We need a handheld microscope probe that shows the polished end of a fibre optic plug on the display our field technicians already carry, so they find dirt and scratches before they connect anything. It's a mid-priced trade tool, about 3,000 a year. Cost matters, but not at the expense of the picture. It has to take the 2.5 mm ferrules of SC, FC and ST plugs (2.499 mm, IEC 61754), and people will grade what they see to IEC 61300-3-35. So I want at least 250 µm in view both ways, and 2 µm scratches visible. Some ferrules stop short, so focus must reach 1 mm either side of the normal position.

The hand that holds the probe should also set focus and brightness, with no more than 4 N for focus. Fronts for other connectors will follow. They must swap without tools and come back at the same angle, because some ferrules are polished at 8 degrees. The nose needs a cover that can't get lost, with room for fronts 20 mm longer than the first one. The display has a four-pole mini-DIN socket that gives 5 V at up to 500 mA and takes composite video into 75 ohms.

With the nose covered it has to fit a pouch 220 mm long, and stay within 45 by 35 mm in section. Keep it under 160 g without the cable. It works in dry but dusty rooms and cabinets, and dust must stay off the sensor. It should hang from a hook, with 10 N on whatever it hangs by. People are rough: allow for a 50 N push straight in on the nose, 30 N pulling the nose down, and 30 N sideways on the focus control.

---

## What the fibre asks of the optics

The end face is a tiny flat mirror, and dirt shows as dark spots on it. A 1/4 inch sensor measures 3.6 x 2.7 mm, so 250 µm on its short side allows a magnification of 10.8 at most. I take a 10 mm doublet 96 mm from the sensor. It magnifies roughly 8.6 times (96/10 − 1) and shows about 420 x 310 µm.

The lens is open to 4.5 mm and works about 11 mm from the fibre, an aperture of 0.2. In blue light at 450 nm the limit is 0.61 x 0.45 / 0.2 = 1.4 µm, inside the 2 µm asked. The price is a depth of focus of only 0.45 / 0.2² = 11 µm, so the focus drive must be fine and free of backlash.

## Layout choices

| Choice | Alternative | Why it loses |
|---|---|---|
| Light through the lens, by a 45° splitter | LED beside the lens | Outside the 6.2 mm lens tube it shines in at 15° or more. The lens accepts less than 12°, so the mirror reflection misses it |
| Move the lens | Move the sensor | A ferrule 1 mm farther away focuses at 56 mm instead of 96; one 1 mm nearer, beyond 500 mm |
| Move the lens | Move the nose | The 50 N push would go through the focus drive |
| Spiral cam, 2.6 mm a turn | Rack and 5 mm pinion | 15.7 mm a turn: the depth of focus is 0.05 mm of travel at a 22 mm wheel's rim. The cam gives 0.3 mm |
| One metal chassis for all optics | Bores in the plastic halves | The halves' joint has 0.1 mm play; the lens carriage needs a bore with 0.06 mm clearance |

The chassis is a 19.4 mm tube. A keel under it houses the circuit board, the lamp and the dimmer, and the cable leaves through a tail drooping 19°. The focus wheel sits on top, 25 mm behind the housing's front, and the dimmer below at 36 mm. The soft grip starts at 50 mm, so thumb and forefinger reach forward to both.

## Focus without backlash

The wheel turns a brass cam on a fixed post. A spiral track under the cam moves a hardened 2 mm pin, pressed into the lens carriage. A slot in the chassis, 2.05 mm wide, stops the carriage turning. The track's ends limit the wheel to 359°, which is 2.59 mm of travel, about 1.3 mm either way.

A spring holds the pin on the track's inner flank. Its rate is 70,000 x 0.6⁴ / (8 x 8.4³ x 3) = 0.64 N/mm. It is squeezed 7.25 mm at mid travel, so it gives 3.8 to 5.5 N over the stroke. The track rises at under 5°, so the spring can't turn the cam, and a 15 N wave washer adds drag.

With friction at 0.15, the washer and cam hub take 15 x 0.15 x 8.65 = 19 N·mm, the pin up to 9 and the post about 2. At the 11 mm rim that is about 2.7 N.

## A nose that comes off and returns

The tip's socket slides over an 8 mm pilot on a steel barrel bonded into the chassis. A captive knurled nut then draws the tip's rear face against the barrel's flange, which fixes the distance to the lens. A 1.8 mm key in a 1.9 mm slot sets the angle. Pilot and key both enter before the thread starts, and six turns free the tip.

The ferrule bore is 2.51 mm and ends on a shoulder 2 mm in. A plug whose ferrule reaches less far rests on the nose instead, and the focus range covers it.

The cap grips a collar on the chassis with 0.2 mm squeeze on the radius. It leaves 23 mm free ahead of the tip, and a lanyard ties it to the hanging loop.

## Light path and dust

A blue LED in the keel shines through a condenser onto the splitter. Half the light turns forward to the fibre; the rest dies in a blind hole opposite. The returning light passes the splitter and an infrared filter to the sensor. Objective, condenser and filter are bonded in. The carriage's rear tube runs in a shroud with 0.1 mm gap a side, which shields the light path from the greasy cam and the pin's slot.

The camera slides up to 0.6 mm before its screws clamp it, to centre a reference fibre.

## Materials and processes at 3,000 a year

| Pieces | Material | Process | What it asks |
|---|---|---|---|
| Two shells | PC-ABS | Injection moulded | Split along the axis; 1.7 mm walls; holes along the pull or open at the joint |
| Grip halves, cap | TPU | Injection moulded | Grip split like the shells; cap on a long core |
| Strain relief | TPU | Moulded over the cable | Slots along the pull |
| Focus wheel, dimmer wheel | ABS, acetal | Injection moulded | Focus wheel hollow underneath |
| Chassis, splitter mount, lamp holder | Aluminium 6061-T6 | Turned, milled, black anodised | Room for the coat: 0.06 to 0.08 mm in the fits |
| Barrel, tip, cam post | Stainless 303 | Turned; key and keyway milled, hex broached | Round roots at the key |
| Nut, carriage, cam | Brass C360 | Turned, cam track milled; nut nickelled, others blackened | Track wider than its cutter |
| Spring, bail | Stainless 304 | Coiled; bent | One bend radius on the bail |
| Board | FR4 | Etched and soldered | Two locating holes |

Bought: lenses, splitter, filter, camera, LED, potentiometer, pin, washers, screws, inserts, lanyard, and the cable with its plug.

## Order of assembly

1. Bond the objective into the carriage and the splitter onto its mount. Slip the nut over the barrel from behind and bond the barrel into the chassis.
2. From the rear, slide in the carriage. Press its pin through the slot, then add spring, splitter mount and set screw.
3. Fit cam, wave washer and post, then bond the wheel over them.
4. Fit filter, camera, lamp and board; solder the camera and cable leads to the board. Centre the camera with a tip and a reference fibre on the nose for the moment.
5. Bond a grip half to each shell. Lay optics and cable in the shell with the inserts, close it and drive four M1.6 screws. The front one passes through the chassis.
6. Spring in the bail; fit tip, cap and lanyard.

## Check against the brief

| Target | Verdict |
|---|---|
| 2.5 mm ferrules | Met: 2.51 mm bore |
| 250 µm both ways | Met: about 310 µm on the short side |
| 2 µm scratches | To be tested; diffraction limit 1.4 µm, lens errors and video not included |
| Grading to IEC 61300-3-35 | Not shown; nothing in the model gives a scale for sizing defects and zones. One is needed, in the picture or on the display, and has to be calibrated |
| Focus ±1 mm | Met: about 1.3 mm each way |
| Focus within 4 N | To be tested; about 2.7 N calculated |
| One-handed controls | To be tested with users |
| Tool-free swap, same angle | Met: key play under 1° each way |
| Cover, fronts 20 mm longer | Met: 23 mm free, tethered |
| 5 V, 500 mA, 75 ohm video | To be tested; camera 76 mA plus LED 20 mA at most, but the board's 3.3 V regulator and LED driver are still to be designed |
| 220 mm covered | Met: 197 mm, strain relief included |
| 45 x 35 mm | Met: 40 x 29 mm |
| 160 g | To be weighed; estimate 135 g |
| Dust off the sensor | To be tested |
| 10 N hanging | Met: bar 10 x 21.3 / 4 / 0.33 = 161 MPa; with the hook at one end, that leg 10 x 6.4 / 0.33 = 194 MPa; both far below the yield of spring-hard 304 wire, over 1,000 MPa |
| 50 N push | To be tested with chamfered ferrules, which bear on a narrower ring; 21 MPa on the ferrule shoulder under a square end, 10 MPa at the barrel's end, under 1 MPa on the shells' ribs |
| 30 N down on the nose | To be tested at the shells' hold on the chassis; barrel 30 x 18.2 / 27 = 20 MPa |
| 30 N on the focus wheel | To be tested; up to 204 MPa in the post's neck, near the yield of soft 303, and its tightening comes on top. Before release the post must be specified in cold-drawn, strain-hardened 303, its torque set and the two stresses added up |
| Mid-range cost | Not costed; parts, moulds and assembly have yet to be priced at 3,000 a year |

Trade-offs I accept: 

- The shells have no gasket, so this is a dry-weather tool.
- The picture's corners get an estimated 69% of the light at its middle.
- Once the focus wheel is bonded on, the cam can't be serviced.
- Plugs already seated in a bulkhead lie out of reach and need a long front with its own relay lens.

design.py (build123d, millimetres) builds the pieces and their assembly, and ends with product, the parts list, where each made piece names the folder of its shop programs. Its other words: bodies: what moves as one, the first standing still; joins: how the copies of a body hold; joints: a tree, each at 0 in the pose drawn; after: joints that move first; holds_by: the pair that keeps a setting, or hand, or load; loose: taken away before the rest moves; flexible: thin and springy; stops: copies that meet at the end of a range; couples: gears, screws, belts and cables; springs: their two ends; cables: drawn only; order: each copy with the way it comes from, and how far; show: about six seconds of the product at work; stands: false if it is held, hung or bolted down; comes_out: pulls right out; bends: pressed aside as the other moves; in_place: wound, tied or threaded where it sits; yearly: how many are made in a year; spec: the ratings, loads, sizes and flows of such a product; tools: tool points with their payload. Part 1 of 2:

FILE: design.py
"""Corded fibre inspection probe. X is the optical axis, 0 at the housing's front; the shells part at z = 0."""
import math
from functools import cache

from build123d import *


# Housing
WALL, TAIL_WALL, DRAFT = 1.7, 2, 1
NOSE_R, BODY_R, NOSE_L = 11.4, 13.6, 13.5
KEEL_Y, KEEL_R, KEEL_X, KEEL_BLEND = -10.5, 9.7, 21.5, 0.8
KEEL_NOSE_L, KEEL_NOSE_R = 7.5, 5.4
BEND_X, DROOP = 100.5, 19  # the tail's axis leaves the keel's here
TAIL_R, TAIL_END_R, TAIL_CONE_AT, TAIL_L = 9.8, 6.5, 2.3, 17
RIB_X, RIB_PITCH, RIBS, RIB_R = 52, 2.75, 10, 0.6
NOTCH_L, NOTCH_Y = 11.4, -19
WELL_Y, WELL_R, WELL_GAP = 8.4, 17, 0.4  # scoop for the focus wheel
NUB_X, NUB_Y, NUB_W = 89, -14.1, 2.8
NUB_CATCH, NUB_RAMP, NUB_RUN = 0.3, 15, 2  # each leg of the bail is sprung so far, up a ramp that starts beneath it
SCREW_D, SINK_D = 1.6, 4.2
SEAT_Z = 4.5  # the front bosses clamp the chassis on two flats
SCREWS = [(17.5, 5, SEAT_Z, 16), (24.8, -15.2, 0, 8), (103.3, -7, 0, 8), (94.6, -14.8, 0, 8)]  # x, y, boss face, length
BOSS_D, TIE_W, SCREW_HOLE = 5.8, 2, 1.9
INSERT_HOLE, INSERT_L = 2.6, 3  # stock hole of an M1.6 heat-set insert; its knurl, 3.0 across, melts into the wall and is not drawn
LIP_W, LIP_H, LIP_PLAY = 0.75, 1, 0.1
FRONT_RIB_X, REAR_RIB_X, REAR_RIB_Y, CRADLE_T, CRADLE_PLAY = 6.5, 64, -5, 1.3, 0.1

# Grip
GRIP_X, GRIP_R, GRIP_EDGE_Y, GRIP_ROUND = 50, 14.6, -10.2, 3
GRIP_T = 1.5
SLOPE_X, SLOPE, CROWN_R = 94.9, 47, 100  # the rear face crosses the axis here

# Chassis
NECK_X, NECK_R, NECK_ROUND = -17.3, 5.7, 1
CAP_SEAT_X, CAP_SEAT_R, CAP_SEAT_ROUND = -9, 9.2, 1.5
COLLAR_X, CHASSIS_R = -1.8, 9.7
LOCK_X, LOCK_D, LOCK_L, LOCK_POINT = 44.7, 3, 10, 2.3  # set screw of the splitter mount
CHASSIS_END, GROOVE_W, GROOVE_R, WAIST_L, WAIST_R = 76, 1.5, 8.2, 10, 7.5
GUIDE_D, ROOM_X, ROOM_D, MOUNT_D = 7, 27.5, 10.8, 11.5
DECK_X, DECK_Y, FLAT_L, FLAT_Y, FLAT_CORNER = 12, 8.2, 12, 1.8, 2.6
SPLIT_X, LAMP_HOLE, LAMP_SEAT_Y, TRAP_D, TRAP_Y = 53.5, 7.5, -6.7, 5.5, 7.5
CAMERA_Y, CAMERA_HOLE_Z, CAMERA_TAP = 0.33, 7.8, 4  # the slanted splitter shifts the image by CAMERA_Y

# Nose
FIT, ANODISED_FIT, COATED_FIT, EDGE = 0.03, 0.06, 0.08, 0.25  # off the shaft: both bare, the bore anodised, both anodised
TIP_X, TIP_D, TIP_L, TIP_CHAMFER = -35.5, 8, 15.6, 0.5
TIP_LINE, TIP_LINE_W, TIP_LINE_DEEP = 4.7, 0.5, 0.2
FERRULE_D, FERRULE_L, TIP_LEAD = 2.51, 2, 0.15  # takes the 2.499 ferrule of SC, FC and ST plugs, IEC 61754-4, -13 and -2
VIEW_D, THROAT_D, THROAT_X, SOCKET_L = 1.8, 6.5, 5.8, 4.1
THREAD_D, THREAD_P, THREAD_CHAMFER, TIP_THREAD_L, SKIRT_L = 10, 0.5, 0.35, 2.8, 2.1
CREST_PLAY, FLANK_PLAY = 0.04, 0.06  # the tip's thread is cut under size, to 6g, and runs freely in the plated nut
KEY_W, KEY_R, KEY_PLAY, KEYWAY_L = 1.8, 1, 0.1, 3.7
BARREL_D, BARREL_BORE, PILOT_L, FLANGE_D, FLANGE_T, SHANK_L = 8, 6.5, 3.8, 9.3, 1.3, 10.3
NUT_D, NUT_L, NUT_CHAMFER = 12, 7.5, 0.5
NUT_LIP, NUT_BORE, NUT_RELIEF = 1.1, 8.2, 1.1
FLANGE_X = TIP_X + TIP_L
BARREL_END = FLANGE_X + FLANGE_T + SHANK_L
NUT_X = FLANGE_X + FLANGE_T + NUT_LIP - NUT_L

# Focus drive
WHEEL_X, WHEEL_Y, WHEEL_R, WHEEL_H, WHEEL_RIM, WHEEL_RIBS, TOOTH = 25, 10, 11, 6.3, 5.2, 90, 0.35
WHEEL_ROOF, WHEEL_SEAT_L, CAM_KNURL, WHEEL_PLAY = 1.2, 2.9, 0.1, 0.05  # the knurl's crests rise as far as it is pressed in
CAM_D, CAM_H, CAM_HUB_D, CAM_HUB_L, CAM_SEAT, CAM_CUP_D = 18.6, 6, 7, 0.3, 4.4, 13
STROKE, TRACK_R, TRACK_W, TRACK_DEEP = 2.6, 6.3, 2.1, 2.4
WAVE_D, WAVE_BORE, WAVE_T, WAVE_H = 12.6, 10, 0.2, 0.8  # 1.18 high when free, 15 N as fitted
POST_D, POST_L, POST_HEAD_H = 5, CAM_SEAT + WAVE_H, 1.4
HEX_AF, HEX_DEEP, HEX_PILOT, HEX_PILOT_DEEP = 2.5, 2, 2.6, 3.5
POST_THREAD_D, POST_THREAD_P, POST_THREAD_L, POST_RELIEF_D, POST_RELIEF_L = 3, 0.5, 4.3, 2.3, 1.1
PIN_D, PIN_L, PIN_Y, PIN_HOLE, PIN_SLOT_L, PIN_SLOT_W = 2, 8, 2.3, 1.98, 3, 2.05
CARRIAGE_X, CARRIAGE_BORE, CARRIAGE_NOSE_D, CARRIAGE_NOSE_L = -24.9, 4.5, 6.2, 19
CARRIAGE_BOSS_D, CARRIAGE_BOSS_L, SPIGOT_D, SPIGOT_L = 10.4, 4, 7.4, 1.2
TUBE_D, TUBE_L, SHROUD_BORE, SHROUD_L, SHROUD_DEEP = 5.8, 6.2, 6, 5.5, 5
SPRING_D, SPRING_WIRE, SPRING_FREE, SPRING_COILS = 9, 0.6, 16, 3  # 3.8 to 5.5 N, more than the thumb's push on the wheel
PIN_X = WHEEL_X + TRACK_R - (TRACK_W - PIN_D) / 2  # the spring holds it on the inner flank
SPRING_X = PIN_X + CARRIAGE_BOSS_L / 2

LENS_D, LENS_T, LENS_SEAT, FLINT_R, CROWN_FACE_R = 5, 3.08, 3, 32.4, 4.57
MOUNT_X, MOUNT_END, MOUNT_BORE, DIMPLE_D, DIMPLE_Y, STOP_D = 42, 58.5, 5.5, 3.1, 3.2, 5.2
SPLITTER, POCKET_L, POCKET_W, POCKET_R, POCKET_DEEP = (1, 9, 7), 11, 7.2, 1.3, 0.5
HOLDER_D, HOLDER_L, HOLDER_SPIGOT, STOP_DEEP = 6.2, 7, 2.3, 3.6
CONDENSER_D, CONDENSER_T, CONDENSER_R, CONDENSER_SEAT = 6, 2.5, 5.1, 1.6
LED_D, LED_HOLE, LED_BEND, LED_PITCH = 3, 3.4, 1.9, 2.54
FILTER_D, FILTER_T, FILTER_SEAT = 12, 2, 4.2
CAMERA_T, SENSOR, CAMERA_SOCKET, CAMERA_SOCKET_Y = 1, (6, 6, 1.6), (6.5, 3, 2), -5
CAMERA_HOLE, WASHER_D, WASHER_BORE, WASHER_T = 2.8, 4, 1.7, 0.3  # the camera is slid up to 0.6 to centre a reference fibre, then clamped
HOLDER_Y = LAMP_SEAT_Y - HOLDER_L
LAMP_DEEP = CHASSIS_R + LAMP_SEAT_Y + (LAMP_HOLE - COATED_FIT) / 2 / math.tan(math.radians(59))  # the holder's rim rests in the drill's cone

# Dimmer and board
DIMMER_X, DIMMER_Y, DIMMER_R, DIMMER_T, DIMMER_TEETH = 36, -14.4, 6.4, 2, 54
POT_W, POT_H, POT_FLOOR, POT_SHAFT, POT_FLAT, POT_PRESS = 6, 2, 0.4, 2.5, 0.75, 0.06
BOARD_X, BOARD_Y, BOARD_Z, BOARD_L, BOARD_W, BOARD_T = 30, -16.9, -4.2, 60, 7.5, 0.8
PEGS, PEG_D, PEG_HOLE, REST_D, REST_RIB = [(45, -12.2), (72, -12.2)], 2, 2.2, 3, 1
WIRE_PITCH, LEAD_HOLE, CAMERA_PAD, CABLE_PAD_X = 1.7, 0.8, (81.2, -10.9), 88.5
LED_PADS = [(SPLIT_X + side * LED_PITCH / 2, HOLDER_Y - LED_BEND) for side in (-1, 1)]
CAMERA_PADS = [(CAMERA_PAD[0] + k * WIRE_PITCH, CAMERA_PAD[1]) for k in range(3)]
CABLE_PADS = [(CABLE_PAD_X, BOARD_Y + BOARD_W / 2 + (k - 1.5) * WIRE_PITCH) for k in range(4)]
BOARD_TOP = BOARD_Z + BOARD_T

# Cap
CAP_L, CAP_R, CAP_END_R, CAP_ROUND, CAP_END_T, CAP_STEP, CAP_BORE_R = 63, 10.75, 10.3, 4, 6, 24, 6
EYE, EYE_D, EYE_WEB, EYE_SCOOP, EYE_SCOOP_D = (2.2, -5.6), 2.2, 2, (-3, -7.5), 16
CAP_SQUEEZE = 0.2

# Strain relief, cable and bail
RELIEF_L, RELIEF_R, RELIEF_END_R = 15, 5.8, 3.1
SLOT_X, SLOT_PITCH, SLOTS, SLOT_W, SLEEVE_R, WEB = 2.8, 2.05, 6, 1, 2.4, 1.1
TAIL_SQUARE, RELIEF_SQUEEZE, RELIEF_FLANGE_R, RELIEF_FLANGE_T = 7, 0.15, 5, 1.8
CABLE_D, CABLE_IN, CABLE_OUT = 3.4, 6, 20
PLUG_D, PLUG_L, PLUG_SHELL_D, PLUG_SHELL_L = 12, 25, 9, 8  # four-pole mini-DIN
PLUG_PINS = [(3.25, 0), (-3.25, 0), (2, 2), (-2, 2)]
BAIL_D, BAIL_R, BAIL_X, BAIL_Y, BAIL_Z, BAIL_LEG, BAIL_KINK = 1.5, 1.6, 100.7, -11.7, 10.65, 16, 60
BAIL_STUB, BAIL_HOLE, BAIL_BOSS_D, BAIL_BOSS_Z = 6.5, 1.7, 3.8, 3.7
BAIL_DROP = BAIL_Y - (KEEL_Y - KEEL_R - BAIL_D / 2)  # the bar lies on the keel
JOINER_L, JOINER_W, JOINER_H = 14, 7, 5

TAIL = Pos(BEND_X, KEEL_Y) * Rot(0, 0, -DROOP)
TAIL_END = TAIL * Pos(TAIL_L, 0)
ALONG_X, ALONG_Y = Rot(0, 90, 0), Rot(-90, 0, 0)  # where a piece's z axis points
UP = (Align.CENTER, Align.CENTER, Align.MIN)


def tan(degrees):
    return math.tan(math.radians(degrees))


def revolved(*outline, rounds=()):
    """A body about X from corners (x, r); rounds: (corner, radius)."""
    with BuildPart() as body:
        with BuildSketch() as section:
            Polygon(*outline, align=None)
            for corner, radius in rounds:
                fillet(section.vertices().sort_by_distance((*outline[corner], 0))[0], radius)
        revolve(axis=Axis.X)
    return body.part


def post(x, y, z0, z1, d, draft=DRAFT):
    """A drafted boss or core pin, d across at z0 and wider toward z1."""
    cone = Solid.make_cone(d / 2, d / 2 + abs(z1 - z0) * tan(draft), abs(z1 - z0))
    return Plane((x, y, z0), z_dir=(0, 0, z1 - z0)) * cone


def drilled(d, depth):
    """What a drill takes out: from z = 0 down to its 118 degree point."""
    return Rot(0, 90, 0) * revolved((0, 0), (0, d / 2), (depth - d / 2 / tan(59), d / 2), (depth, 0))


def serrated(radius, depth, teeth):
    step = 360 / teeth
    return [Vector(r, 0).rotate(Axis.Z, step * (k + at)) for k in range(teeth) for r, at in ((radius, -0.15), (radius, 0.15), (radius - depth, 0.5))]


@cache
def hump(inset):
    """The rear of the barrel with its sloping, crowned end: the grip's outside, less inset."""
    r, start, end = GRIP_R - inset, GRIP_X - 5, BEND_X + 15
    with BuildPart() as body:
        add(revolved((start, 0), (start, r), (end, r), (end, 0)), rotation=(180, 0, 0))
        with Locations(Pos(SLOPE_X, 0) * Rot(0, 0, 90 - SLOPE) * Pos(-CROWN_R, 0)):
            Cylinder(CROWN_R - inset, 150, rotation=(90, 0, 180), mode=Mode.INTERSECT)
        fillet(body.faces().sort_by(Axis.X)[-1].edges(), max(GRIP_ROUND - inset, 0.5))
    return body.part


@cache
def keel(inset):
    """The keel under the barrel and the drooping tail."""
    r, front, slim = KEEL_R - inset, KEEL_X - KEEL_NOSE_L + inset, KEEL_NOSE_R - inset * 0.6
    tail_r, cone = TAIL_R - inset, (TAIL_R - TAIL_END_R) / (TAIL_L - TAIL_CONE_AT)
    end = TAIL_L - inset * TAIL_WALL / WALL
    end_r = tail_r - (end - TAIL_CONE_AT) * cone
    with BuildPart() as body:
        with Locations((0, KEEL_Y)):
            add(revolved((front - 1.2, 0), (front, slim), (KEEL_X + inset / 4, r), (BEND_X - 1, r), (BEND_X + 3, r - 3), (BEND_X + 3, 0), rounds=[(1, 1.5), (2, 1.5)]))
        with Locations(TAIL):
            add(revolved((-26, 0), (-26, tail_r), (TAIL_CONE_AT, tail_r), (end - 0.2, end_r), (end + 0.3, 0), rounds=[(2, 6), (3, 0.8 if inset <= 0 else 0.3)]))
    return body.part


@cache
def housing(inset):
    """The outside of both shells, less inset."""
    r, step = BODY_R - inset, GRIP_X - inset
    nose = [(3, 0), (2.9, NOSE_R - inset + 0.4)] if inset else [(-0.3, 0), (0.05, NOSE_R)]  # end faces lean for draft
    with BuildPart() as body:
        add(revolved(*nose, (NOSE_L, r), (step - 0.3, r), (step + 0.3, r - 1), (step + 0.3, 0), rounds=[(1, 0.3 if inset else 1.2), (2, 12)]))
        add(hump(GRIP_T + inset))
        add(keel(inset))
    return body.part


@cache
def seam_band(outer, inner):
    """The band along the seam between two insets from the outside."""
    return section(housing(outer), Plane.XY) - section(housing(inner), Plane.XY)


@cache
def shell_outside():
    """Housing with its blend, its keel ribs and the nubs that keep the bail folded."""
    with BuildPart() as body:
        add(housing(0))
        fillet(body.edges().filter_by(Axis.X).filter_by_position(Axis.X, KEEL_X, GRIP_X).filter_by_position(Axis.Y, KEEL_Y, 0), KEEL_BLEND)
        with BuildSketch(Plane.XZ.offset(-KEEL_Y + 0.01)):
            with Locations(*[(RIB_X + k * RIB_PITCH, KEEL_R - 0.1) for k in range(RIBS)]):
                Circle(RIB_R)
        revolve(axis=Axis((0, KEEL_Y - 0.01, 0), (1, 0, 0)), revolution_arc=180)
        with BuildPart(mode=Mode.PRIVATE) as nub:
            with BuildSketch(Plane((NUB_X, NUB_Y + NUB_RUN / 2, 7.5))):
                Rectangle(NUB_W + 0.3, NUB_W + 0.3 + NUB_RUN)
            extrude(amount=4, taper=4)
            edge = (0, NUB_Y + NUB_W / 2 - 0.3, BAIL_Z - BAIL_D / 2 + NUB_CATCH)
            for side in (1, -1):  # one ramp to open the bail, one to fold it
                split(bisect_by=Plane(edge, z_dir=(0, side * tan(NUB_RAMP), 1)), keep=Keep.BOTTOM)
        add([nub.part, mirror(nub.part, Plane.XY, mode=Mode.PRIVATE)])
    return body.part


def wheel_well():
    with BuildPart() as well:
        with Locations(Pos(WHEEL_X, DECK_Y) * ALONG_Y):
            Cylinder(WHEEL_R + WELL_GAP, WHEEL_Y, align=UP)
        with Locations((WHEEL_X, WELL_Y + WELL_R)):
            Cylinder(WELL_R, 2 * BODY_R, mode=Mode.INTERSECT)
        with Locations(Pos(WHEEL_X, DECK_Y) * ALONG_Y):
            Cylinder(CAM_D / 2 + WELL_GAP, CAM_H, align=UP)
        with Locations(Pos(WHEEL_X, WHEEL_Y - WELL_GAP) * ALONG_Y):
            Cylinder(WHEEL_R + WELL_GAP, WHEEL_H, align=UP)
    return well.part


def shell_sinks(side):
    """Holes that open to the outside of a shell."""
    holes = [post(BAIL_X, BAIL_Y, side * (BAIL_BOSS_Z - 1), side * 12, BAIL_HOLE, 0.6), post(BAIL_X, BAIL_Y, side * 9.1, side * 10.5, BAIL_HOLE, 35)]
    with BuildPart() as notch:
        with BuildSketch(Plane((DIMMER_X, NOTCH_Y - 2, 0), z_dir=(0, 0, side))):
            Rectangle(NOTCH_L, 4)
        extrude(amount=8, taper=-DRAFT)
    holes.append(notch.part)
    if side > 0:
        holes += [post(x, y, length - face - INSERT_L, 15, SINK_D) for x, y, face, length in SCREWS]
    return holes


def shell(side):
    """One half of the housing: side 1 takes the screws, side -1 the inserts."""
    with BuildPart(mode=Mode.PRIVATE) as inside:
        for x, y, face, _ in SCREWS:
            add(post(x, y, side * face, side * 14, BOSS_D))
        for x, y, *_ in SCREWS[1::2]:  # ties to the keel's wall
            with BuildSketch(Plane((x, y - 3, 0), z_dir=(0, 0, side))):
                Rectangle(TIE_W, 4)
            extrude(amount=9, taper=-DRAFT)
        add(post(BAIL_X, BAIL_Y, side * BAIL_BOSS_Z, side * 10, BAIL_BOSS_D))
        with BuildSketch(Plane((BAIL_X, BAIL_Y, side * BAIL_BOSS_Z), x_dir=Vector(SCREWS[2][:2]) - (BAIL_X, BAIL_Y), z_dir=(0, 0, side))):  # tie to the next boss
            Rectangle(BAIL_BOSS_D, TIE_W, align=(Align.MIN, Align.CENTER))
        extrude(amount=6, taper=-DRAFT)
        if side < 0:
            add(post(DIMMER_X, PEGS[0][1], BOARD_Z, -10, PEG_D))  # rest under the potentiometer
        for x, y in PEGS:
            add(post(x, y, BOARD_TOP if side > 0 else BOARD_Z, side * 10, REST_D))
            if side < 0:
                add(post(x, y, BOARD_TOP - 0.1, BOARD_Z - 0.1, PEG_D - 0.4, 15))
                with BuildSketch(Plane((x, y - 3, BOARD_Z - 0.3), z_dir=(0, 0, -1))):  # takes the thumb's push on the dimmer wheel
                    Rectangle(REST_RIB, 6)
                extrude(amount=5, taper=-DRAFT)
        for x, r in ((FRONT_RIB_X, GROOVE_R + CRADLE_PLAY), (REAR_RIB_X, CHASSIS_R + CRADLE_PLAY)):
            rib = revolved((x - CRADLE_T / 2 + 0.1, r), (x - CRADLE_T / 2 - 0.1, r + 4), (x + CRADLE_T / 2 + 0.1, r + 4), (x + CRADLE_T / 2 - 0.1, r))
            rib = split(rib, Plane.XY, Keep.TOP if side > 0 else Keep.BOTTOM, mode=Mode.PRIVATE)
            add(rib if x == FRONT_RIB_X else split(rib, Plane.XZ.offset(-REAR_RIB_Y), Keep.BOTTOM, mode=Mode.PRIVATE))
    with BuildPart() as half:
        add(shell_outside())
        split(bisect_by=Plane.XY, keep=Keep.TOP if side > 0 else Keep.BOTTOM)
        add(housing(WALL), mode=Mode.SUBTRACT)
        add(inside.part & housing(WALL / 2))
        if side > 0:
            extrude(seam_band(WALL - LIP_W - LIP_PLAY, WALL + 0.2), LIP_H + LIP_PLAY, dir=(0, 0, 1), mode=Mode.SUBTRACT)
        else:
            extrude(seam_band(WALL - LIP_W, WALL), LIP_H, dir=(0, 0, 1))
        with Locations(ALONG_X):
            Cylinder(CHASSIS_R + CRADLE_PLAY, 8, mode=Mode.SUBTRACT)
        with BuildSketch(Plane(TAIL_END * ALONG_X)):  # square, so that the cord can't twist
            RectangleRounded(TAIL_SQUARE, TAIL_SQUARE, 1, rotation=45)
        extrude(amount=3.5, both=True, mode=Mode.SUBTRACT)
        add(wheel_well(), mode=Mode.SUBTRACT)
        with Locations(Pos(LOCK_X, CHASSIS_R) * ALONG_Y):
            Cylinder(LOCK_D / 2 + WELL_GAP, 6, align=UP, mode=Mode.SUBTRACT)
        with Locations((DIMMER_X, NOTCH_Y + 1)):
            Box(NOTCH_L, 3, DIMMER_T + 0.6, mode=Mode.SUBTRACT)
        add(shell_sinks(side), mode=Mode.SUBTRACT)
        for x, y, face, length in SCREWS:
            if side > 0:
                add(post(x, y, length - face - INSERT_L, face - 1, SCREW_HOLE, 0.5), mode=Mode.SUBTRACT)
            else:
                add(post(x, y, -face - INSERT_L, 1 - face, INSERT_HOLE - 0.08, 0.6), mode=Mode.SUBTRACT)
                add(post(x, y, -face - INSERT_L - 1.4, -face, SCREW_HOLE), mode=Mode.SUBTRACT)
    return half.part


def make_screw_shell():
    return shell(1)


def make_insert_shell():
    return shell(-1)


@cache
def grip_outside(side):
    """The grip's skin and all within it; its front face leans for the draft of that side's mould."""
    with BuildPart() as body:
        add(hump(0))
        split(bisect_by=Plane((GRIP_X + 0.05, 0, 0), z_dir=(1, 0, -side * tan(DRAFT / 2))))
        fillet(body.faces().sort_by(Axis.X)[0].edges(), 0.6)
        split(bisect_by=Plane.XZ.offset(-GRIP_EDGE_Y), keep=Keep.BOTTOM)
    return body.part


def grip(side):
    """Each shell carries its own half of the grip, so the four screws open the housing."""
    with BuildPart() as half:
        add(grip_outside(side))
        add([hump(GRIP_T), keel(-0.1)], mode=Mode.SUBTRACT)
        split(bisect_by=Plane.XY, keep=Keep.TOP if side > 0 else Keep.BOTTOM)  # seam along the top
    return half.part


def make_grip():
    return grip(1)


def make_lower_grip():
    return grip(-1)

def make_chassis():
    g, w = FRONT_RIB_X - GROOVE_W / 2, DIMMER_X - WAIST_L / 2
    with BuildPart() as chassis:
        add(revolved((NECK_X, 0), (NECK_X, NECK_R), (CAP_SEAT_X, NECK_R), (CAP_SEAT_X, CAP_SEAT_R), (COLLAR_X, CAP_SEAT_R), (COLLAR_X, CHASSIS_R),
                     (g, CHASSIS_R), (g, GROOVE_R), (g + GROOVE_W, GROOVE_R), (g + GROOVE_W, CHASSIS_R), (w, CHASSIS_R), (w, WAIST_R),
                     (w + WAIST_L, WAIST_R), (w + WAIST_L, CHASSIS_R), (CHASSIS_END, CHASSIS_R), (CHASSIS_END, 0), rounds=[(2, NECK_ROUND), (3, CAP_SEAT_ROUND)]))
        for d, start, end in ((BARREL_D, NECK_X, BARREL_END), (GUIDE_D, NECK_X, ROOM_X), (ROOM_D, ROOM_X, CHASSIS_END),
                              (MOUNT_D, MOUNT_X, CHASSIS_END), (FILTER_D + 0.1, CHASSIS_END - FILTER_SEAT, CHASSIS_END)):
            with Locations(Plane.YZ.offset(start)):
                Cylinder(d / 2, end - start, align=UP, mode=Mode.SUBTRACT)
        with BuildSketch(Plane.XZ.offset(-DECK_Y)):  # deck under the cam
            with Locations(((DECK_X + DIMMER_X) / 2, 0)):
                Rectangle(DIMMER_X - DECK_X, 2 * CHASSIS_R)
        extrude(amount=-3, mode=Mode.SUBTRACT)
        with BuildSketch(Plane.XZ.offset(-FLAT_Y)):  # flats for the shells' bosses
            with Locations(*[(SCREWS[0][0], side * (SEAT_Z + 5)) for side in (1, -1)]):
                RectangleRounded(FLAT_L, 10, FLAT_CORNER)
        extrude(amount=-10, mode=Mode.SUBTRACT)
        with BuildSketch(Plane.XZ):  # keeps the follower pin from turning
            with Locations((PIN_X, 0)):
                SlotCenterToCenter(PIN_SLOT_L, PIN_SLOT_W)
        extrude(amount=-10, mode=Mode.SUBTRACT)
        with Locations(Pos(WHEEL_X, DECK_Y) * ALONG_Y, Pos(LOCK_X, CHASSIS_R) * ALONG_Y):
            Hole(LOCK_D / 2, DECK_Y)  # M3, for the cam post and the set screw
        with Locations(SCREWS[0][:2]):
            Hole(SCREW_HOLE / 2)
        with Locations(Plane((SPLIT_X, -CHASSIS_R, 0), z_dir=(0, -1, 0))):  # the lamp holder's seat, and the light trap opposite
            add([drilled(LAMP_HOLE, LAMP_DEEP), drilled(TRAP_D, CHASSIS_R + TRAP_Y)], mode=Mode.SUBTRACT)
        with Locations(*[Pos(CHASSIS_END, CAMERA_Y, side * CAMERA_HOLE_Z) * ALONG_X for side in (1, -1)]):
            Hole(SCREW_D / 2, CAMERA_TAP)  # M1.6
            add(drilled(SCREW_D - 0.35, CAMERA_TAP + 1.5), mode=Mode.SUBTRACT)
    return chassis.part


def keyed(d, w):
    """A round with a key toward +X, whose roots the cutter leaves round."""
    with BuildSketch() as outline:
        Circle(d / 2)
        Rectangle(d, w, align=(Align.MIN, Align.CENTER))
        fillet(outline.vertices().filter_by_position(Axis.X, 0, d / 2), KEY_R)
    return outline.sketch


def make_barrel():
    """Its pilot centres the tip and its key keeps that from turning; both engage before the nut's thread."""
    r, shank, flange, end = (BARREL_D - FIT) / 2, (BARREL_D - ANODISED_FIT) / 2, PILOT_L + FLANGE_T, PILOT_L + FLANGE_T + SHANK_L
    with BuildPart() as barrel:
        add(revolved((0, BARREL_BORE / 2), (0, r - EDGE), (FLANGE_D / 2 - r + EDGE, FLANGE_D / 2), (flange, FLANGE_D / 2), (flange, shank),
                     (end - EDGE, shank), (end, shank - EDGE), (end, BARREL_BORE / 2)))
        with BuildSketch(Plane.YZ):
            Circle(THREAD_D / 2)
            add(keyed(2 * r, KEY_W), mode=Mode.SUBTRACT)
        extrude(amount=PILOT_L, mode=Mode.SUBTRACT)
    return barrel.part


def make_nut():
    """Diamond knurled; captive behind the barrel's flange, it draws the tip against that flange."""
    lip = NUT_L - NUT_LIP
    with BuildPart() as nut:
        add(revolved((0, THREAD_D / 2), (0, NUT_D / 2), (NUT_L, NUT_D / 2), (NUT_L, NUT_BORE / 2), (lip, NUT_BORE / 2), (lip, THREAD_D / 2)))
        chamfer(nut.edges().filter_by(GeomType.CIRCLE).group_by(SortBy.RADIUS)[-1], NUT_CHAMFER)
    return nut.part


def make_tip():
    """Patch cord tip. The ferrule meets the shoulder; if it stands out less, its plug lies on the nose, within the focus range.
    LC plugs take another tip, and bulkheads a long one with a relay lens of its own."""
    r, skirt, socket, c = TIP_D / 2, TIP_L - SKIRT_L, TIP_L - SOCKET_L, THREAD_CHAMFER
    thread, cone = skirt - TIP_THREAD_L, (THROAT_D - VIEW_D) / 2 / tan(59)
    with BuildPart() as tip:
        add(revolved((0, 0), (0, r), (TIP_LINE, r), (TIP_LINE, r - TIP_LINE_DEEP), (TIP_LINE + TIP_LINE_W, r - TIP_LINE_DEEP), (TIP_LINE + TIP_LINE_W, r),
                     (thread, r), (thread, THREAD_D / 2 - c), (thread + c, THREAD_D / 2), (skirt - c, THREAD_D / 2), (skirt, FLANGE_D / 2), (TIP_L, FLANGE_D / 2), (TIP_L, 0)))
        chamfer(tip.faces().sort_by(Axis.X)[0].edges(), TIP_CHAMFER)
        add(revolved((0, 0), (0, FERRULE_D / 2 + TIP_LEAD), (TIP_LEAD, FERRULE_D / 2), (FERRULE_L, FERRULE_D / 2), (FERRULE_L, VIEW_D / 2), (THROAT_X - cone, VIEW_D / 2),
                     (THROAT_X, THROAT_D / 2), (socket, THROAT_D / 2), (socket, BARREL_D / 2), (TIP_L - TIP_LEAD, BARREL_D / 2), (TIP_L, BARREL_D / 2 + TIP_LEAD), (TIP_L, 0)), mode=Mode.SUBTRACT)
        with BuildSketch(Plane.YZ.offset(TIP_L)):
            add(keyed(BARREL_D, KEY_W + KEY_PLAY))
        extrude(amount=-KEYWAY_L, mode=Mode.SUBTRACT)
    return tip.part


def make_carriage():
    """Its rear tube runs in the splitter mount's shroud, and shuts the light path off from the cam and the pin's slot."""
    boss, r, pocket = PIN_X - CARRIAGE_BOSS_L / 2 - CARRIAGE_X, (GUIDE_D - ANODISED_FIT) / 2, LENS_D / 2 + 0.025
    seat = boss + CARRIAGE_BOSS_L
    with BuildPart() as carriage:
        add(revolved((0, pocket), (0, CARRIAGE_NOSE_D / 2), (CARRIAGE_NOSE_L - 1, CARRIAGE_NOSE_D / 2), (CARRIAGE_NOSE_L, r), (boss, r), (boss, CARRIAGE_BOSS_D / 2),
                     (seat, CARRIAGE_BOSS_D / 2), (seat, SPIGOT_D / 2), (seat + SPIGOT_L, SPIGOT_D / 2), (seat + SPIGOT_L, TUBE_D / 2), (seat + TUBE_L - EDGE, TUBE_D / 2),
                     (seat + TUBE_L, TUBE_D / 2 - EDGE), (seat + TUBE_L, CARRIAGE_BORE / 2), (LENS_SEAT, CARRIAGE_BORE / 2), (LENS_SEAT, pocket)))
        with Locations(Pos(PIN_X - CARRIAGE_X, CARRIAGE_BOSS_D / 2) * ALONG_Y):
            Hole(PIN_HOLE / 2, CARRIAGE_BOSS_D / 2)  # reamed for the pressed pin
    return carriage.part


def track_arcs():
    """One turn of the cam's spiral as four quarter circles about the corners of a square: centre, radius, first angle."""
    c = STROKE / 8
    return [(Vector(c, -c).rotate(Axis.Z, 90 * k), TRACK_R + (2 * k - 3) * c, 180 + 90 * k) for k in range(4)]


def track():
    with BuildSketch() as groove:
        with BuildLine() as middle:
            for centre, radius, start in track_arcs():
                CenterArc(centre, radius, start, 90)
        SlotArc(middle.wire(), TRACK_W)
    return groove.sketch


def make_cam():
    """Its rim is knurled for the wheel; the ends of its track stop it."""
    with BuildPart() as cam:
        Cylinder(CAM_HUB_D / 2, CAM_HUB_L, align=UP)
        with Locations((0, 0, CAM_HUB_L)):
            Cylinder(CAM_D / 2, CAM_H - CAM_HUB_L, align=UP)
        chamfer(cam.faces().sort_by(Axis.Z)[-1].edges(), EDGE)
        with Locations((0, 0, CAM_H)):
            CounterBoreHole(POST_D / 2, CAM_CUP_D / 2, CAM_H - CAM_SEAT)
        with BuildSketch(Plane.XY.offset(CAM_HUB_L)):
            add(track())
        extrude(amount=TRACK_DEEP, mode=Mode.SUBTRACT)
    return cam.part


def make_cam_post():
    """The cam's axle. It is tightened dry onto its shoulder, and its head loads the wave washer."""
    r, thread, relief, top = (POST_D - FIT) / 2, POST_THREAD_D / 2, POST_RELIEF_D / 2, POST_L + POST_HEAD_H
    with BuildPart() as axle:
        add(revolved((-POST_THREAD_L, 0), (-POST_THREAD_L, thread), (-POST_RELIEF_L, thread), (-POST_RELIEF_L, relief), (0, relief), (0, r),
                     (POST_L, r), (POST_L, WAVE_D / 2), (top, WAVE_D / 2), (top, 0)), rotation=(0, -90, 0))
        chamfer(axle.faces().sort_by(Axis.Z)[0].edges(), THREAD_CHAMFER)
        with Locations((0, 0, top)):
            add(drilled(HEX_PILOT, HEX_PILOT_DEEP), mode=Mode.SUBTRACT)
        with BuildSketch(Plane.XY.offset(top)):
            RegularPolygon(HEX_AF / 2, 6, major_radius=False)
        extrude(amount=-HEX_DEEP, mode=Mode.SUBTRACT)
    return axle.part


def make_focus_wheel():
    top_r, bore, seat = WHEEL_R - WHEEL_RIM * tan(DRAFT), (CAM_D + WHEEL_PLAY) / 2 + CAM_KNURL, DECK_Y + CAM_H - WHEEL_Y
    with BuildPart() as wheel:
        for z, r in ((0, WHEEL_R), (WHEEL_RIM, top_r)):
            with BuildSketch(Plane.XY.offset(z)):
                Polygon(*serrated(r, TOOTH, WHEEL_RIBS), align=None)
        loft(ruled=True)
        with Locations(Rot(0, -90, 0)):
            crown = top_r - TOOTH - 0.05
            add(revolved((WHEEL_RIM, 0), (WHEEL_RIM, crown), (WHEEL_H - 0.25, crown - 0.7), (WHEEL_H, 6), (WHEEL_H, 0), rounds=[(2, 1.2)]))
            add(revolved((0, 0), (0, bore + 0.1), (seat - WHEEL_SEAT_L, bore), (seat, bore), (seat, bore - 0.7), (WHEEL_H - WHEEL_ROOF, bore - 1), (WHEEL_H - WHEEL_ROOF, 0)), mode=Mode.SUBTRACT)
    return wheel.part


def make_splitter_mount():
    """Pushed by its flat heel against the step in the chassis; the set screw enters its hole and locks it there."""
    split_x, r, end = SPLIT_X - MOUNT_X, (MOUNT_D - COATED_FIT) / 2, MOUNT_END - MOUNT_X
    seat, floor = Plane((split_x, 0, 0), x_dir=(1, -1, 0), z_dir=(1, 1, 0)), SHROUD_DEEP - SHROUD_L
    with BuildPart() as mount:
        add(revolved((-SHROUD_L, SHROUD_BORE / 2), (-SHROUD_L, SPIGOT_D / 2), (0, SPIGOT_D / 2), (0, r), (end, r), (end, MOUNT_BORE / 2), (floor, MOUNT_BORE / 2), (floor, SHROUD_BORE / 2)))
        split(bisect_by=seat.offset(POCKET_DEEP), keep=Keep.BOTTOM)
        with BuildSketch(seat):
            RectangleRounded(POCKET_L, POCKET_W, POCKET_R)
        extrude(amount=POCKET_DEEP, mode=Mode.SUBTRACT)
        with Locations(Pos(LOCK_X - MOUNT_X, MOUNT_D / 2) * ALONG_Y):  # seat of the set screw
            add(drilled(DIMPLE_D, MOUNT_D / 2 - DIMPLE_Y), mode=Mode.SUBTRACT)
        with Locations(Plane((split_x, 0, 0), z_dir=(0, -1, 0))):
            Cylinder(STOP_D / 2, MOUNT_D, align=UP, mode=Mode.SUBTRACT)
    return mount.part


def make_lamp_holder():
    """The diffused LED lies at the condenser's focus, and lights a stop that is wider than the sensor's diagonal."""
    r, step = (LAMP_HOLE - COATED_FIT) / 2, HOLDER_L - HOLDER_SPIGOT
    with BuildPart() as holder:
        add(revolved((0, 0), (0, HOLDER_D / 2), (step, HOLDER_D / 2), (step, r), (HOLDER_L, r), (HOLDER_L, 0)))
        with Locations(Plane.YZ.offset(HOLDER_L)):
            CounterBoreHole(LED_HOLE / 2, CONDENSER_D / 2 + 0.05, CONDENSER_SEAT)
            add(drilled(STOP_D, STOP_DEEP), mode=Mode.SUBTRACT)
    return holder.part


def flatted(d):
    with BuildSketch() as shaft:
        Circle(d / 2)
        split(bisect_by=Plane.YZ.offset(POT_FLAT + (d - POT_SHAFT) / 2), keep=Keep.BOTTOM)
    return shaft.sketch


def make_dimmer_wheel():
    with BuildPart() as wheel:
        with BuildSketch():
            Polygon(*serrated(DIMMER_R, TOOTH, DIMMER_TEETH), align=None)
            add(flatted(POT_SHAFT - POT_PRESS), mode=Mode.SUBTRACT)
        extrude(amount=DIMMER_T)
    return wheel.part


def make_board():
    with BuildPart() as board:
        with BuildSketch():
            Rectangle(BOARD_L, BOARD_W, align=Align.MIN)
            with Locations(*[(x - BOARD_X, y - BOARD_Y) for x, y in PEGS]):
                Circle(PEG_HOLE / 2, mode=Mode.SUBTRACT)
            with Locations(*[(x - BOARD_X, y - BOARD_Y) for x, y in LED_PADS + CABLE_PADS + CAMERA_PADS]):
                Circle(LEAD_HOLE / 2, mode=Mode.SUBTRACT)
        extrude(amount=BOARD_T)
    return board.part


def cap_core():
    """The cap's hollow: a seat that grips the collar, room for the nut, and a bore for long tips."""
    seat, step, r = CAP_L - (COLLAR_X - CAP_SEAT_X), CAP_L - CAP_STEP, CAP_SEAT_R - CAP_SQUEEZE
    return revolved((CAP_END_T, 0), (CAP_END_T, CAP_BORE_R - 0.5), (step - 2.5, CAP_BORE_R), (step, r - 0.4), (seat, r), (CAP_L - 0.6, r), (CAP_L, r + 0.4), (CAP_L, 0),
                    rounds=[(1, 2), (2, 2), (3, 1)])


def make_cap():
    with BuildPart() as cap:
        add(revolved((-0.6, 0), (0.4, CAP_END_R), (CAP_L, CAP_R), (CAP_L, 0), rounds=[(1, CAP_ROUND), (2, 0.5)]))
        add(cap_core(), mode=Mode.SUBTRACT)
        for side in (1, -1):  # two scoops leave the eye's web
            add(post(*EYE_SCOOP, side * EYE_WEB / 2, side * 12, EYE_SCOOP_D), mode=Mode.SUBTRACT)
        with Locations(EYE):
            Hole(EYE_D / 2)
    return cap.part


def make_strain_relief():
    back, neck = -TAIL_WALL - 0.15, TAIL_SQUARE + 2 * RELIEF_SQUEEZE
    with BuildPart() as slots:
        for k in range(SLOTS):
            with Locations(*[Pos(SLOT_X + k * SLOT_PITCH, 0) * Rot(90 * k + turn - 90, 0, 0) * Pos(0, 0, WEB) for turn in (0, 180)]):
                Box(SLOT_W, 14, 6, align=UP)
        with Locations(ALONG_X):
            Cylinder(SLEEVE_R, 3 * RELIEF_L, mode=Mode.SUBTRACT)
    with BuildPart() as relief:
        add(revolved((back - RELIEF_FLANGE_T, CABLE_D / 2), (back - RELIEF_FLANGE_T + 0.1, RELIEF_FLANGE_R - 0.3), (back - 0.1, RELIEF_FLANGE_R), (back, SLEEVE_R),
                     (0.15, SLEEVE_R), (0.25, RELIEF_R), (RELIEF_L, RELIEF_END_R), (RELIEF_L + 0.1, CABLE_D / 2), rounds=[(5, 0.4), (6, 0.6)]))
        with BuildSketch(Plane.YZ.offset(back - 0.2)):
            RectangleRounded(neck, neck, 1 + RELIEF_SQUEEZE, rotation=45)
            Circle(CABLE_D / 2, mode=Mode.SUBTRACT)
        extrude(amount=0.5 - back)
        add(slots.part, mode=Mode.SUBTRACT)
    return relief.part


def bail_corners():
    half = [(0, 0, BAIL_Z - BAIL_STUB), (0, 0, BAIL_Z), (-BAIL_LEG, 0, BAIL_Z), (-BAIL_LEG - BAIL_DROP / tan(BAIL_KINK), -BAIL_DROP, BAIL_Z)]
    return [Vector(p) for p in half] + [Vector(x, y, -z) for x, y, z in half[::-1]]


def make_bail():
    with BuildPart() as bail:
        with BuildLine() as path:
            FilletPolyline(*bail_corners(), radius=BAIL_R)
        with BuildSketch(Plane(bail_corners()[0])):
            Circle(BAIL_D / 2)
        sweep(path=path.wire())
    return bail.part


def make_spring():
    with BuildPart() as spring:
        Cylinder(SPRING_D / 2, MOUNT_X - SPRING_X, align=UP)
        Hole(SPRING_D / 2 - SPRING_WIRE)
    return spring.part


# Bought parts


def lens(d, front, front_r, back, back_r):
    """Glass about X between two vertices; a radius above 0 is centred toward +X."""
    sag = lambda r, y: r - math.copysign(math.sqrt(r * r - y * y), r) if r else 0
    with BuildPart() as glass:
        with BuildSketch():
            with BuildLine():
                for x, r in ((front, front_r), (back, back_r)):
                    points = [(x + sag(r, y), y) for y in (0, d / 4, d / 2)]
                    ThreePointArc(*points) if r else Line(points[::2])
                Line((front, 0), (back, 0))
                Line((front + sag(front_r, d / 2), d / 2), (back + sag(back_r, d / 2), d / 2))
            make_face()
        revolve(axis=Axis.X)
    return glass.part


def make_objective():
    return lens(LENS_D, 0, FLINT_R, LENS_T, -CROWN_FACE_R)


def make_condenser():
    return lens(CONDENSER_D, 0, 0, CONDENSER_T, -CONDENSER_R)


def make_splitter():
    return Box(*SPLITTER, align=(Align.MIN, Align.CENTER, Align.CENTER))


def make_filter():
    return Cylinder(FILTER_D / 2, FILTER_T, align=UP)


def make_camera():
    with BuildPart() as camera:
        Cylinder(CHASSIS_R, CAMERA_T, align=UP)
        with Locations((CAMERA_HOLE_Z, 0), (-CAMERA_HOLE_Z, 0)):
            Hole(CAMERA_HOLE / 2)
        with Locations((0, 0, -SENSOR[2])):
            Box(*SENSOR, align=UP)
        with Locations((0, CAMERA_SOCKET_Y, CAMERA_T)):
            Box(*CAMERA_SOCKET, align=UP)
    return camera.part


def make_led():
    with BuildPart() as led:
        add(revolved((-1, 0), (-1, 1.9), (0, 1.9), (0, LED_D / 2), (4.2, LED_D / 2), (4.2, 0), rounds=[(4, 1.4)]))
        for y in (LED_PITCH / 2, -LED_PITCH / 2):
            with Locations((-LED_BEND / 2 - 0.5, y, 0)):
                Box(LED_BEND - 0.5, 0.5, 0.5)
            with Locations((-LED_BEND, y, BOARD_Z - 0.3)):
                Box(0.5, 0.5, 0.3 - BOARD_Z, align=UP)
    return led.part


def make_pot_body():
    with BuildPart() as pot:
        Box(POT_W, POT_W, POT_H, align=UP)
        with Locations((0, 0, POT_H)):
            Hole(POT_SHAFT / 2 + 0.03, POT_H - POT_FLOOR)
    return pot.part

def make_pot_shaft():
    with BuildPart() as shaft:
        with Locations((0, 0, POT_FLOOR)):
            Cylinder(POT_SHAFT / 2, -BOARD_TOP - DIMMER_T / 2 - POT_FLOOR, align=UP)
        with BuildSketch(Plane.XY.offset(-BOARD_TOP - DIMMER_T / 2)):
            add(flatted(POT_SHAFT))
        extrude(amount=DIMMER_T)
    return shaft.part


def make_socket_screw(length):
    with BuildPart() as screw:
        Cylinder(1.5, SCREW_D, align=UP)
        chamfer(screw.edges().sort_by(Axis.Z)[-1], 0.16)
        with Locations((0, 0, -length)):
            Cylinder(SCREW_D / 2, length, align=UP)
        with BuildSketch(Plane.XY.offset(SCREW_D)):
            RegularPolygon(0.75, 6, major_radius=False)
        extrude(amount=-0.9, mode=Mode.SUBTRACT)
    return screw.part


def make_set_screw():
    with BuildPart() as screw:
        with Locations((0, 0, -LOCK_L)):
            Cylinder(LOCK_D / 2, LOCK_L, align=UP)
        chamfer(screw.edges().filter_by(GeomType.CIRCLE), (LOCK_D - LOCK_POINT) / 2)
        with BuildSketch():
            RegularPolygon(0.75, 6, major_radius=False)
        extrude(amount=-2, mode=Mode.SUBTRACT)
    return screw.part


def make_wave_washer():
    wave = lambda r: Edge.make_spline([(r * math.cos(a), r * math.sin(a), (WAVE_H - WAVE_T) / 2 * (1 + math.cos(3 * a))) for a in map(math.radians, range(0, 360, 10))], periodic=True)
    with BuildPart() as washer:
        extrude(Face.make_surface_from_curves(wave(WAVE_BORE / 2), wave(WAVE_D / 2)), amount=WAVE_T, dir=(0, 0, 1))
    return washer.part


def make_washer():
    with BuildPart() as washer:
        Cylinder(WASHER_D / 2, WASHER_T, align=UP)
        Hole(WASHER_BORE / 2)
    return washer.part


def make_insert():
    with BuildPart() as insert:
        with Locations((0, 0, -INSERT_L / 2)):
            Cylinder(INSERT_HOLE / 2, INSERT_L)
            Hole(SCREW_D / 2)
    return insert.part


def make_pin():
    with BuildPart() as pin:
        Cylinder(PIN_D / 2, PIN_L, align=UP)
        chamfer(pin.edges().filter_by(GeomType.CIRCLE), 0.1)
    return pin.part


def make_cable():
    return revolved((-CABLE_IN, 0), (-CABLE_IN, CABLE_D / 2), (CABLE_OUT, CABLE_D / 2), (CABLE_OUT, 0))


def make_plug():
    with BuildPart() as plug:
        add(revolved((0, 0), (0, RELIEF_END_R), (PLUG_L / 3, PLUG_D / 2), (PLUG_L, PLUG_D / 2), (PLUG_L, 0), rounds=[(2, 8), (3, 1)]))
        with BuildSketch(Plane.YZ.offset(PLUG_L)):
            Circle(PLUG_SHELL_D / 2)
            Circle(PLUG_SHELL_D / 2 - 0.4, mode=Mode.SUBTRACT)
            with Locations(*PLUG_PINS):
                Circle(0.4)
        extrude(amount=PLUG_SHELL_L)
    return plug.part


def make_joiner():
    with BuildPart() as joiner:
        for x, w, h in ((-JOINER_L / 2, JOINER_W - 2, JOINER_H - 1.4), (2.5 - JOINER_L / 2, JOINER_W, JOINER_H), (JOINER_L / 2, JOINER_W, JOINER_H)):
            with BuildSketch(Plane.YZ.offset(x)) as side:
                Rectangle(w, h)
                chamfer(side.vertices(), 1.1)
        loft(ruled=True)
    return joiner.part


PROBE = Pos(0, 0, GRIP_R)
JOINER = Pos(-44.8, -31.2, JOINER_H / 2) * Rot(0, 0, -38)
PLUG = Pos(158, -8, PLUG_D / 2) * Rot(0, 0, 90)

if __name__ == "__main__":
    short_screw, insert, camera_screw = make_socket_screw(8), make_insert(), make_socket_screw(4)
    wheel_axis = PROBE * Pos(WHEEL_X, 0) * ALONG_Y
    lamp_axis = PROBE * Pos(SPLIT_X, HOLDER_Y) * Rot(0, 0, 90)
    camera_places = [PROBE * Pos(CHASSIS_END + CAMERA_T, CAMERA_Y, side * CAMERA_HOLE_Z) * ALONG_X for side in (1, -1)]
    pot_place = PROBE * Pos(DIMMER_X, DIMMER_Y, BOARD_TOP)
    screw_places = [PROBE * Pos(x, y, length - face - INSERT_L) for x, y, face, length in SCREWS]
    crown_sag = CROWN_FACE_R - math.sqrt(CROWN_FACE_R**2 - (CARRIAGE_BORE / 2) ** 2)
    assembly = Compound(children=[
        PROBE * make_insert_shell(),  # Insert shell-1
        PROBE * make_screw_shell(),  # Screw shell-1
        PROBE * make_grip(),  # Grip-1
        PROBE * make_lower_grip(),  # Lower grip-1
        PROBE * make_chassis(),  # Chassis-1
        PROBE * Pos(FLANGE_X - PILOT_L, 0) * make_barrel(),  # Barrel-1
        PROBE * Pos(NUT_X, 0) * make_nut(),  # Nut-1
        PROBE * Pos(TIP_X, 0) * make_tip(),  # Tip-1
        PROBE * Pos(CARRIAGE_X, 0) * make_carriage(),  # Carriage-1
        PROBE * Pos(CARRIAGE_X + LENS_SEAT + crown_sag - LENS_T, 0) * make_objective(),  # Objective lens-1
        PROBE * Pos(PIN_X, PIN_Y) * ALONG_Y * make_pin(),  # Follower pin-1
        PROBE * Pos(SPRING_X, 0) * ALONG_X * make_spring(),  # Spring-1
        PROBE * Pos(MOUNT_X, 0) * make_splitter_mount(),  # Splitter mount-1
        PROBE * Pos(SPLIT_X, 0) * Rot(0, 0, 45) * make_splitter(),  # Beam splitter-1
        PROBE * Pos(LOCK_X, DIMPLE_Y + LOCK_POINT / 2 / tan(59) + LOCK_L) * ALONG_Y * make_set_screw(),  # Set screw-1
        wheel_axis * Pos(0, 0, DECK_Y) * make_cam(),  # Cam-1
        wheel_axis * Pos(0, 0, DECK_Y + CAM_SEAT) * make_wave_washer(),  # Wave washer-1
        wheel_axis * Pos(0, 0, DECK_Y) * make_cam_post(),  # Cam post-1
        wheel_axis * Pos(0, 0, WHEEL_Y) * make_focus_wheel(),  # Focus wheel-1
        lamp_axis * make_lamp_holder(),  # Lamp holder-1
        lamp_axis * Pos(HOLDER_L - CONDENSER_SEAT, 0) * make_condenser(),  # Condenser lens-1
        lamp_axis * make_led(),  # LED-1
        PROBE * Pos(CHASSIS_END - FILTER_SEAT, 0) * ALONG_X * make_filter(),  # Filter-1
        PROBE * Pos(CHASSIS_END, CAMERA_Y) * ALONG_X * make_camera(),  # Camera-1
        *[place * make_washer() for place in camera_places],  # Washer
        *[place * Pos(0, 0, WASHER_T) * camera_screw for place in camera_places],  # Camera screw
        PROBE * Pos(BOARD_X, BOARD_Y, BOARD_Z) * make_board(),  # Board-1
        pot_place * make_pot_body(),  # Potentiometer-1
        pot_place * make_pot_shaft(),  # Potentiometer shaft-1
        PROBE * Pos(DIMMER_X, DIMMER_Y, -DIMMER_T / 2) * make_dimmer_wheel(),  # Dimmer wheel-1
        *[PROBE * Pos(x, y, -face) * insert for x, y, face, _ in SCREWS],  # Insert
        screw_places[0] * make_socket_screw(16),  # Long screw-1
        *[place * short_screw for place in screw_places[1:]],  # Case screw
        PROBE * TAIL_END * make_strain_relief(),  # Strain relief-1
        PROBE * TAIL_END * make_cable(),  # Cable-1
        PROBE * Pos(BAIL_X, BAIL_Y) * make_bail(),  # Bail-1
        PROBE * Pos(COLLAR_X - CAP_L, 0) * make_cap(),  # Cap-1
        PLUG * make_plug(),  # Plug-1
        JOINER * make_joiner(),  # Lanyard joiner-1
    ])


def at(x, y, z=0):
    """A point of the probe's frame in the product's."""
    return [x, y, z + GRIP_R]


def cord(d, finish, *points):
    """A cable through (body, point, direction)."""
    return {"d": d, "finish": finish, "through": [[body, list(point), list(way)] for body, point, way in points]}


def lead(k):
    """One of the cable's three cores or the sleeved drain wire of its screen, through the jacket in the strain relief to its pad."""
    z, way = 0.8 * (1.5 - k), (-1, tan(DROOP), 0)
    jacket = [("frame", (PROBE * TAIL_END * Pos(x, 0, z)).position, way) for x in (CABLE_OUT, -CABLE_IN)]
    return cord(0.7, ("red", "black", "yellow", "white")[k] + " plastic", *jacket, ("frame", at(98, -10.4, z), way),
                ("frame", at(91, -10.4, z + 1), (-1, -0.4, 0)), ("frame", at(*CABLE_PADS[k], BOARD_TOP), (0, 0, -1)))


def camera_lead(k):
    pad = at(*CAMERA_PADS[k], BOARD_TOP)
    return cord(0.7, ("red", "yellow", "black")[k] + " plastic", ("frame", at(CHASSIS_END + CAMERA_T + CAMERA_SOCKET[2], CAMERA_Y + CAMERA_SOCKET_Y, 1.5 * (k - 1)), X), ("frame", pad, (0, 0, -1)))


def joiner_end(end, y):
    return tuple((JOINER * Pos(end * JOINER_L / 2, y)).position)


def made(folder, material, finish, **more):
    return {"folder": folder, "material": material, "finish": finish, **more}


def thread(male, d, pitch, start, end):
    return {"male": male, "d": d, "pitch": pitch, "from": start, "to": end}


NAVY, BLUE, ALUMINIUM, GLASS = "#1b2438 plastic", "#3683ad plastic", "aluminium 6061-T6", {"material": "glass", "finish": "clear glass"}
X, Y, Z, BACK, DOWN = [1, 0, 0], [0, 1, 0], [0, 0, 1], [-1, 0, 0], [0, -1, 0]
NUT_TURNS, FOCUS_RANGE, BAIL_OPEN = 6, [-182.5, 176.3], 127

product = {
    "name": "Fibre inspection microscope probe",
    "yearly": 3000,
    "stands": False,
    "pieces": {
        "Insert shell": made("insert_shell", "PC-ABS", NAVY),
        "Screw shell": made("screw_shell", "PC-ABS", NAVY),
        "Grip": made("grip", "TPU", BLUE),
        "Lower grip": made("lower_grip", "TPU", BLUE),
        "Focus wheel": made("focus_wheel", "ABS", NAVY),
        "Dimmer wheel": made("dimmer_wheel", "acetal (POM)", "black plastic"),
        "Cap": made("cap", "TPU", "clear"),
        "Strain relief": made("strain_relief", "TPU", "black plastic"),
        "Chassis": made("chassis", ALUMINIUM, "black anodised"),
        "Splitter mount": made("splitter_mount", ALUMINIUM, "black anodised"),
        "Lamp holder": made("lamp_holder", ALUMINIUM, "black anodised"),
        "Barrel": made("barrel", "stainless steel 303", "stainless steel"),
        "Tip": made("tip", "stainless steel 303", "stainless steel", threads=[thread(True, THREAD_D, THREAD_P, [TIP_L - SKIRT_L, 0, 0], [TIP_L - SKIRT_L - TIP_THREAD_L, 0, 0])]),
        "Nut": made("nut", "brass C360", "nickel", threads=[thread(False, THREAD_D, THREAD_P, [0, 0, 0], [NUT_L - NUT_LIP - NUT_RELIEF, 0, 0])]),
        "Carriage": made("carriage", "brass C360", "blackened brass"),
        "Cam": made("cam", "brass C360", "blackened brass"),
        "Cam post": made("cam_post", "stainless steel 303", "stainless steel", threads=[thread(True, POST_THREAD_D, POST_THREAD_P, [0, 0, -POST_RELIEF_L], [0, 0, -POST_THREAD_L])]),
        "Spring": made("spring", "stainless steel 304", "stainless steel"),
        "Bail": made("bail", "stainless steel 304", "polished stainless steel", flexible=True),  # drawn spring-hard
        "Board": made("board", "FR4", "green"),
        "Objective lens": {"bought": "achromatic doublet 5 mm, f 10 mm, coated 400-700 nm", **GLASS, "grams": 0.15},
        "Condenser lens": {"bought": "singlet lens 6 mm, plano-convex, f 6 mm, dense flint glass", **GLASS, "grams": 0.25},
        "Beam splitter": {"bought": "plate beam splitter 9 x 7 x 1, 50:50 at 45 degrees", **GLASS, "grams": 0.16},
        "Filter": {"bought": "infrared cut filter 12 x 2", **GLASS, "grams": 0.6},
        "Camera": {"bought": "round camera module, 1/4 inch CMOS, composite video into 75 ohm, 3.3 V 0.25 W", "material": "FR4", "finish": "black plastic", "grams": 1.5},
        "LED": {"bought": "LED 3 mm blue 450 nm, diffused, 60 degrees, 20 mA, right-angle leads", "material": "epoxy", "finish": "clear blue", "grams": 0.1},
        "Potentiometer": {"bought": "thumbwheel potentiometer 6 mm, 10k linear, D shaft", "material": "PBT", "finish": "black plastic", "grams": 0.2},
        "Potentiometer shaft": {"bought": "thumbwheel potentiometer 6 mm, 10k linear, D shaft", "material": "brass", "finish": "brass", "grams": 0.15},
        "Follower pin": {"bought": "hardened dowel pin 2 m6 x 8, steel, ISO 8734", "material": "hardened steel, 60 HRC", "finish": "ground steel", "grams": 0.2},
        "Set screw": {"bought": "ISO4026 M3x10", "finish": "blackened steel"},
        "Wave washer": {"bought": "wave spring washer for bearing 624, 12.6 x 10 x 0.2, 15 N", "material": "spring steel", "finish": "bright steel", "grams": 0.07, "flexible": True},
        "Camera screw": {"bought": "ISO4762 M1.6x4", "finish": "stainless steel"},
        "Washer": {"bought": "plain washer 1.7 x 4 x 0.3 for M1.6, stainless", "material": "stainless steel", "finish": "stainless steel", "grams": 0.02},
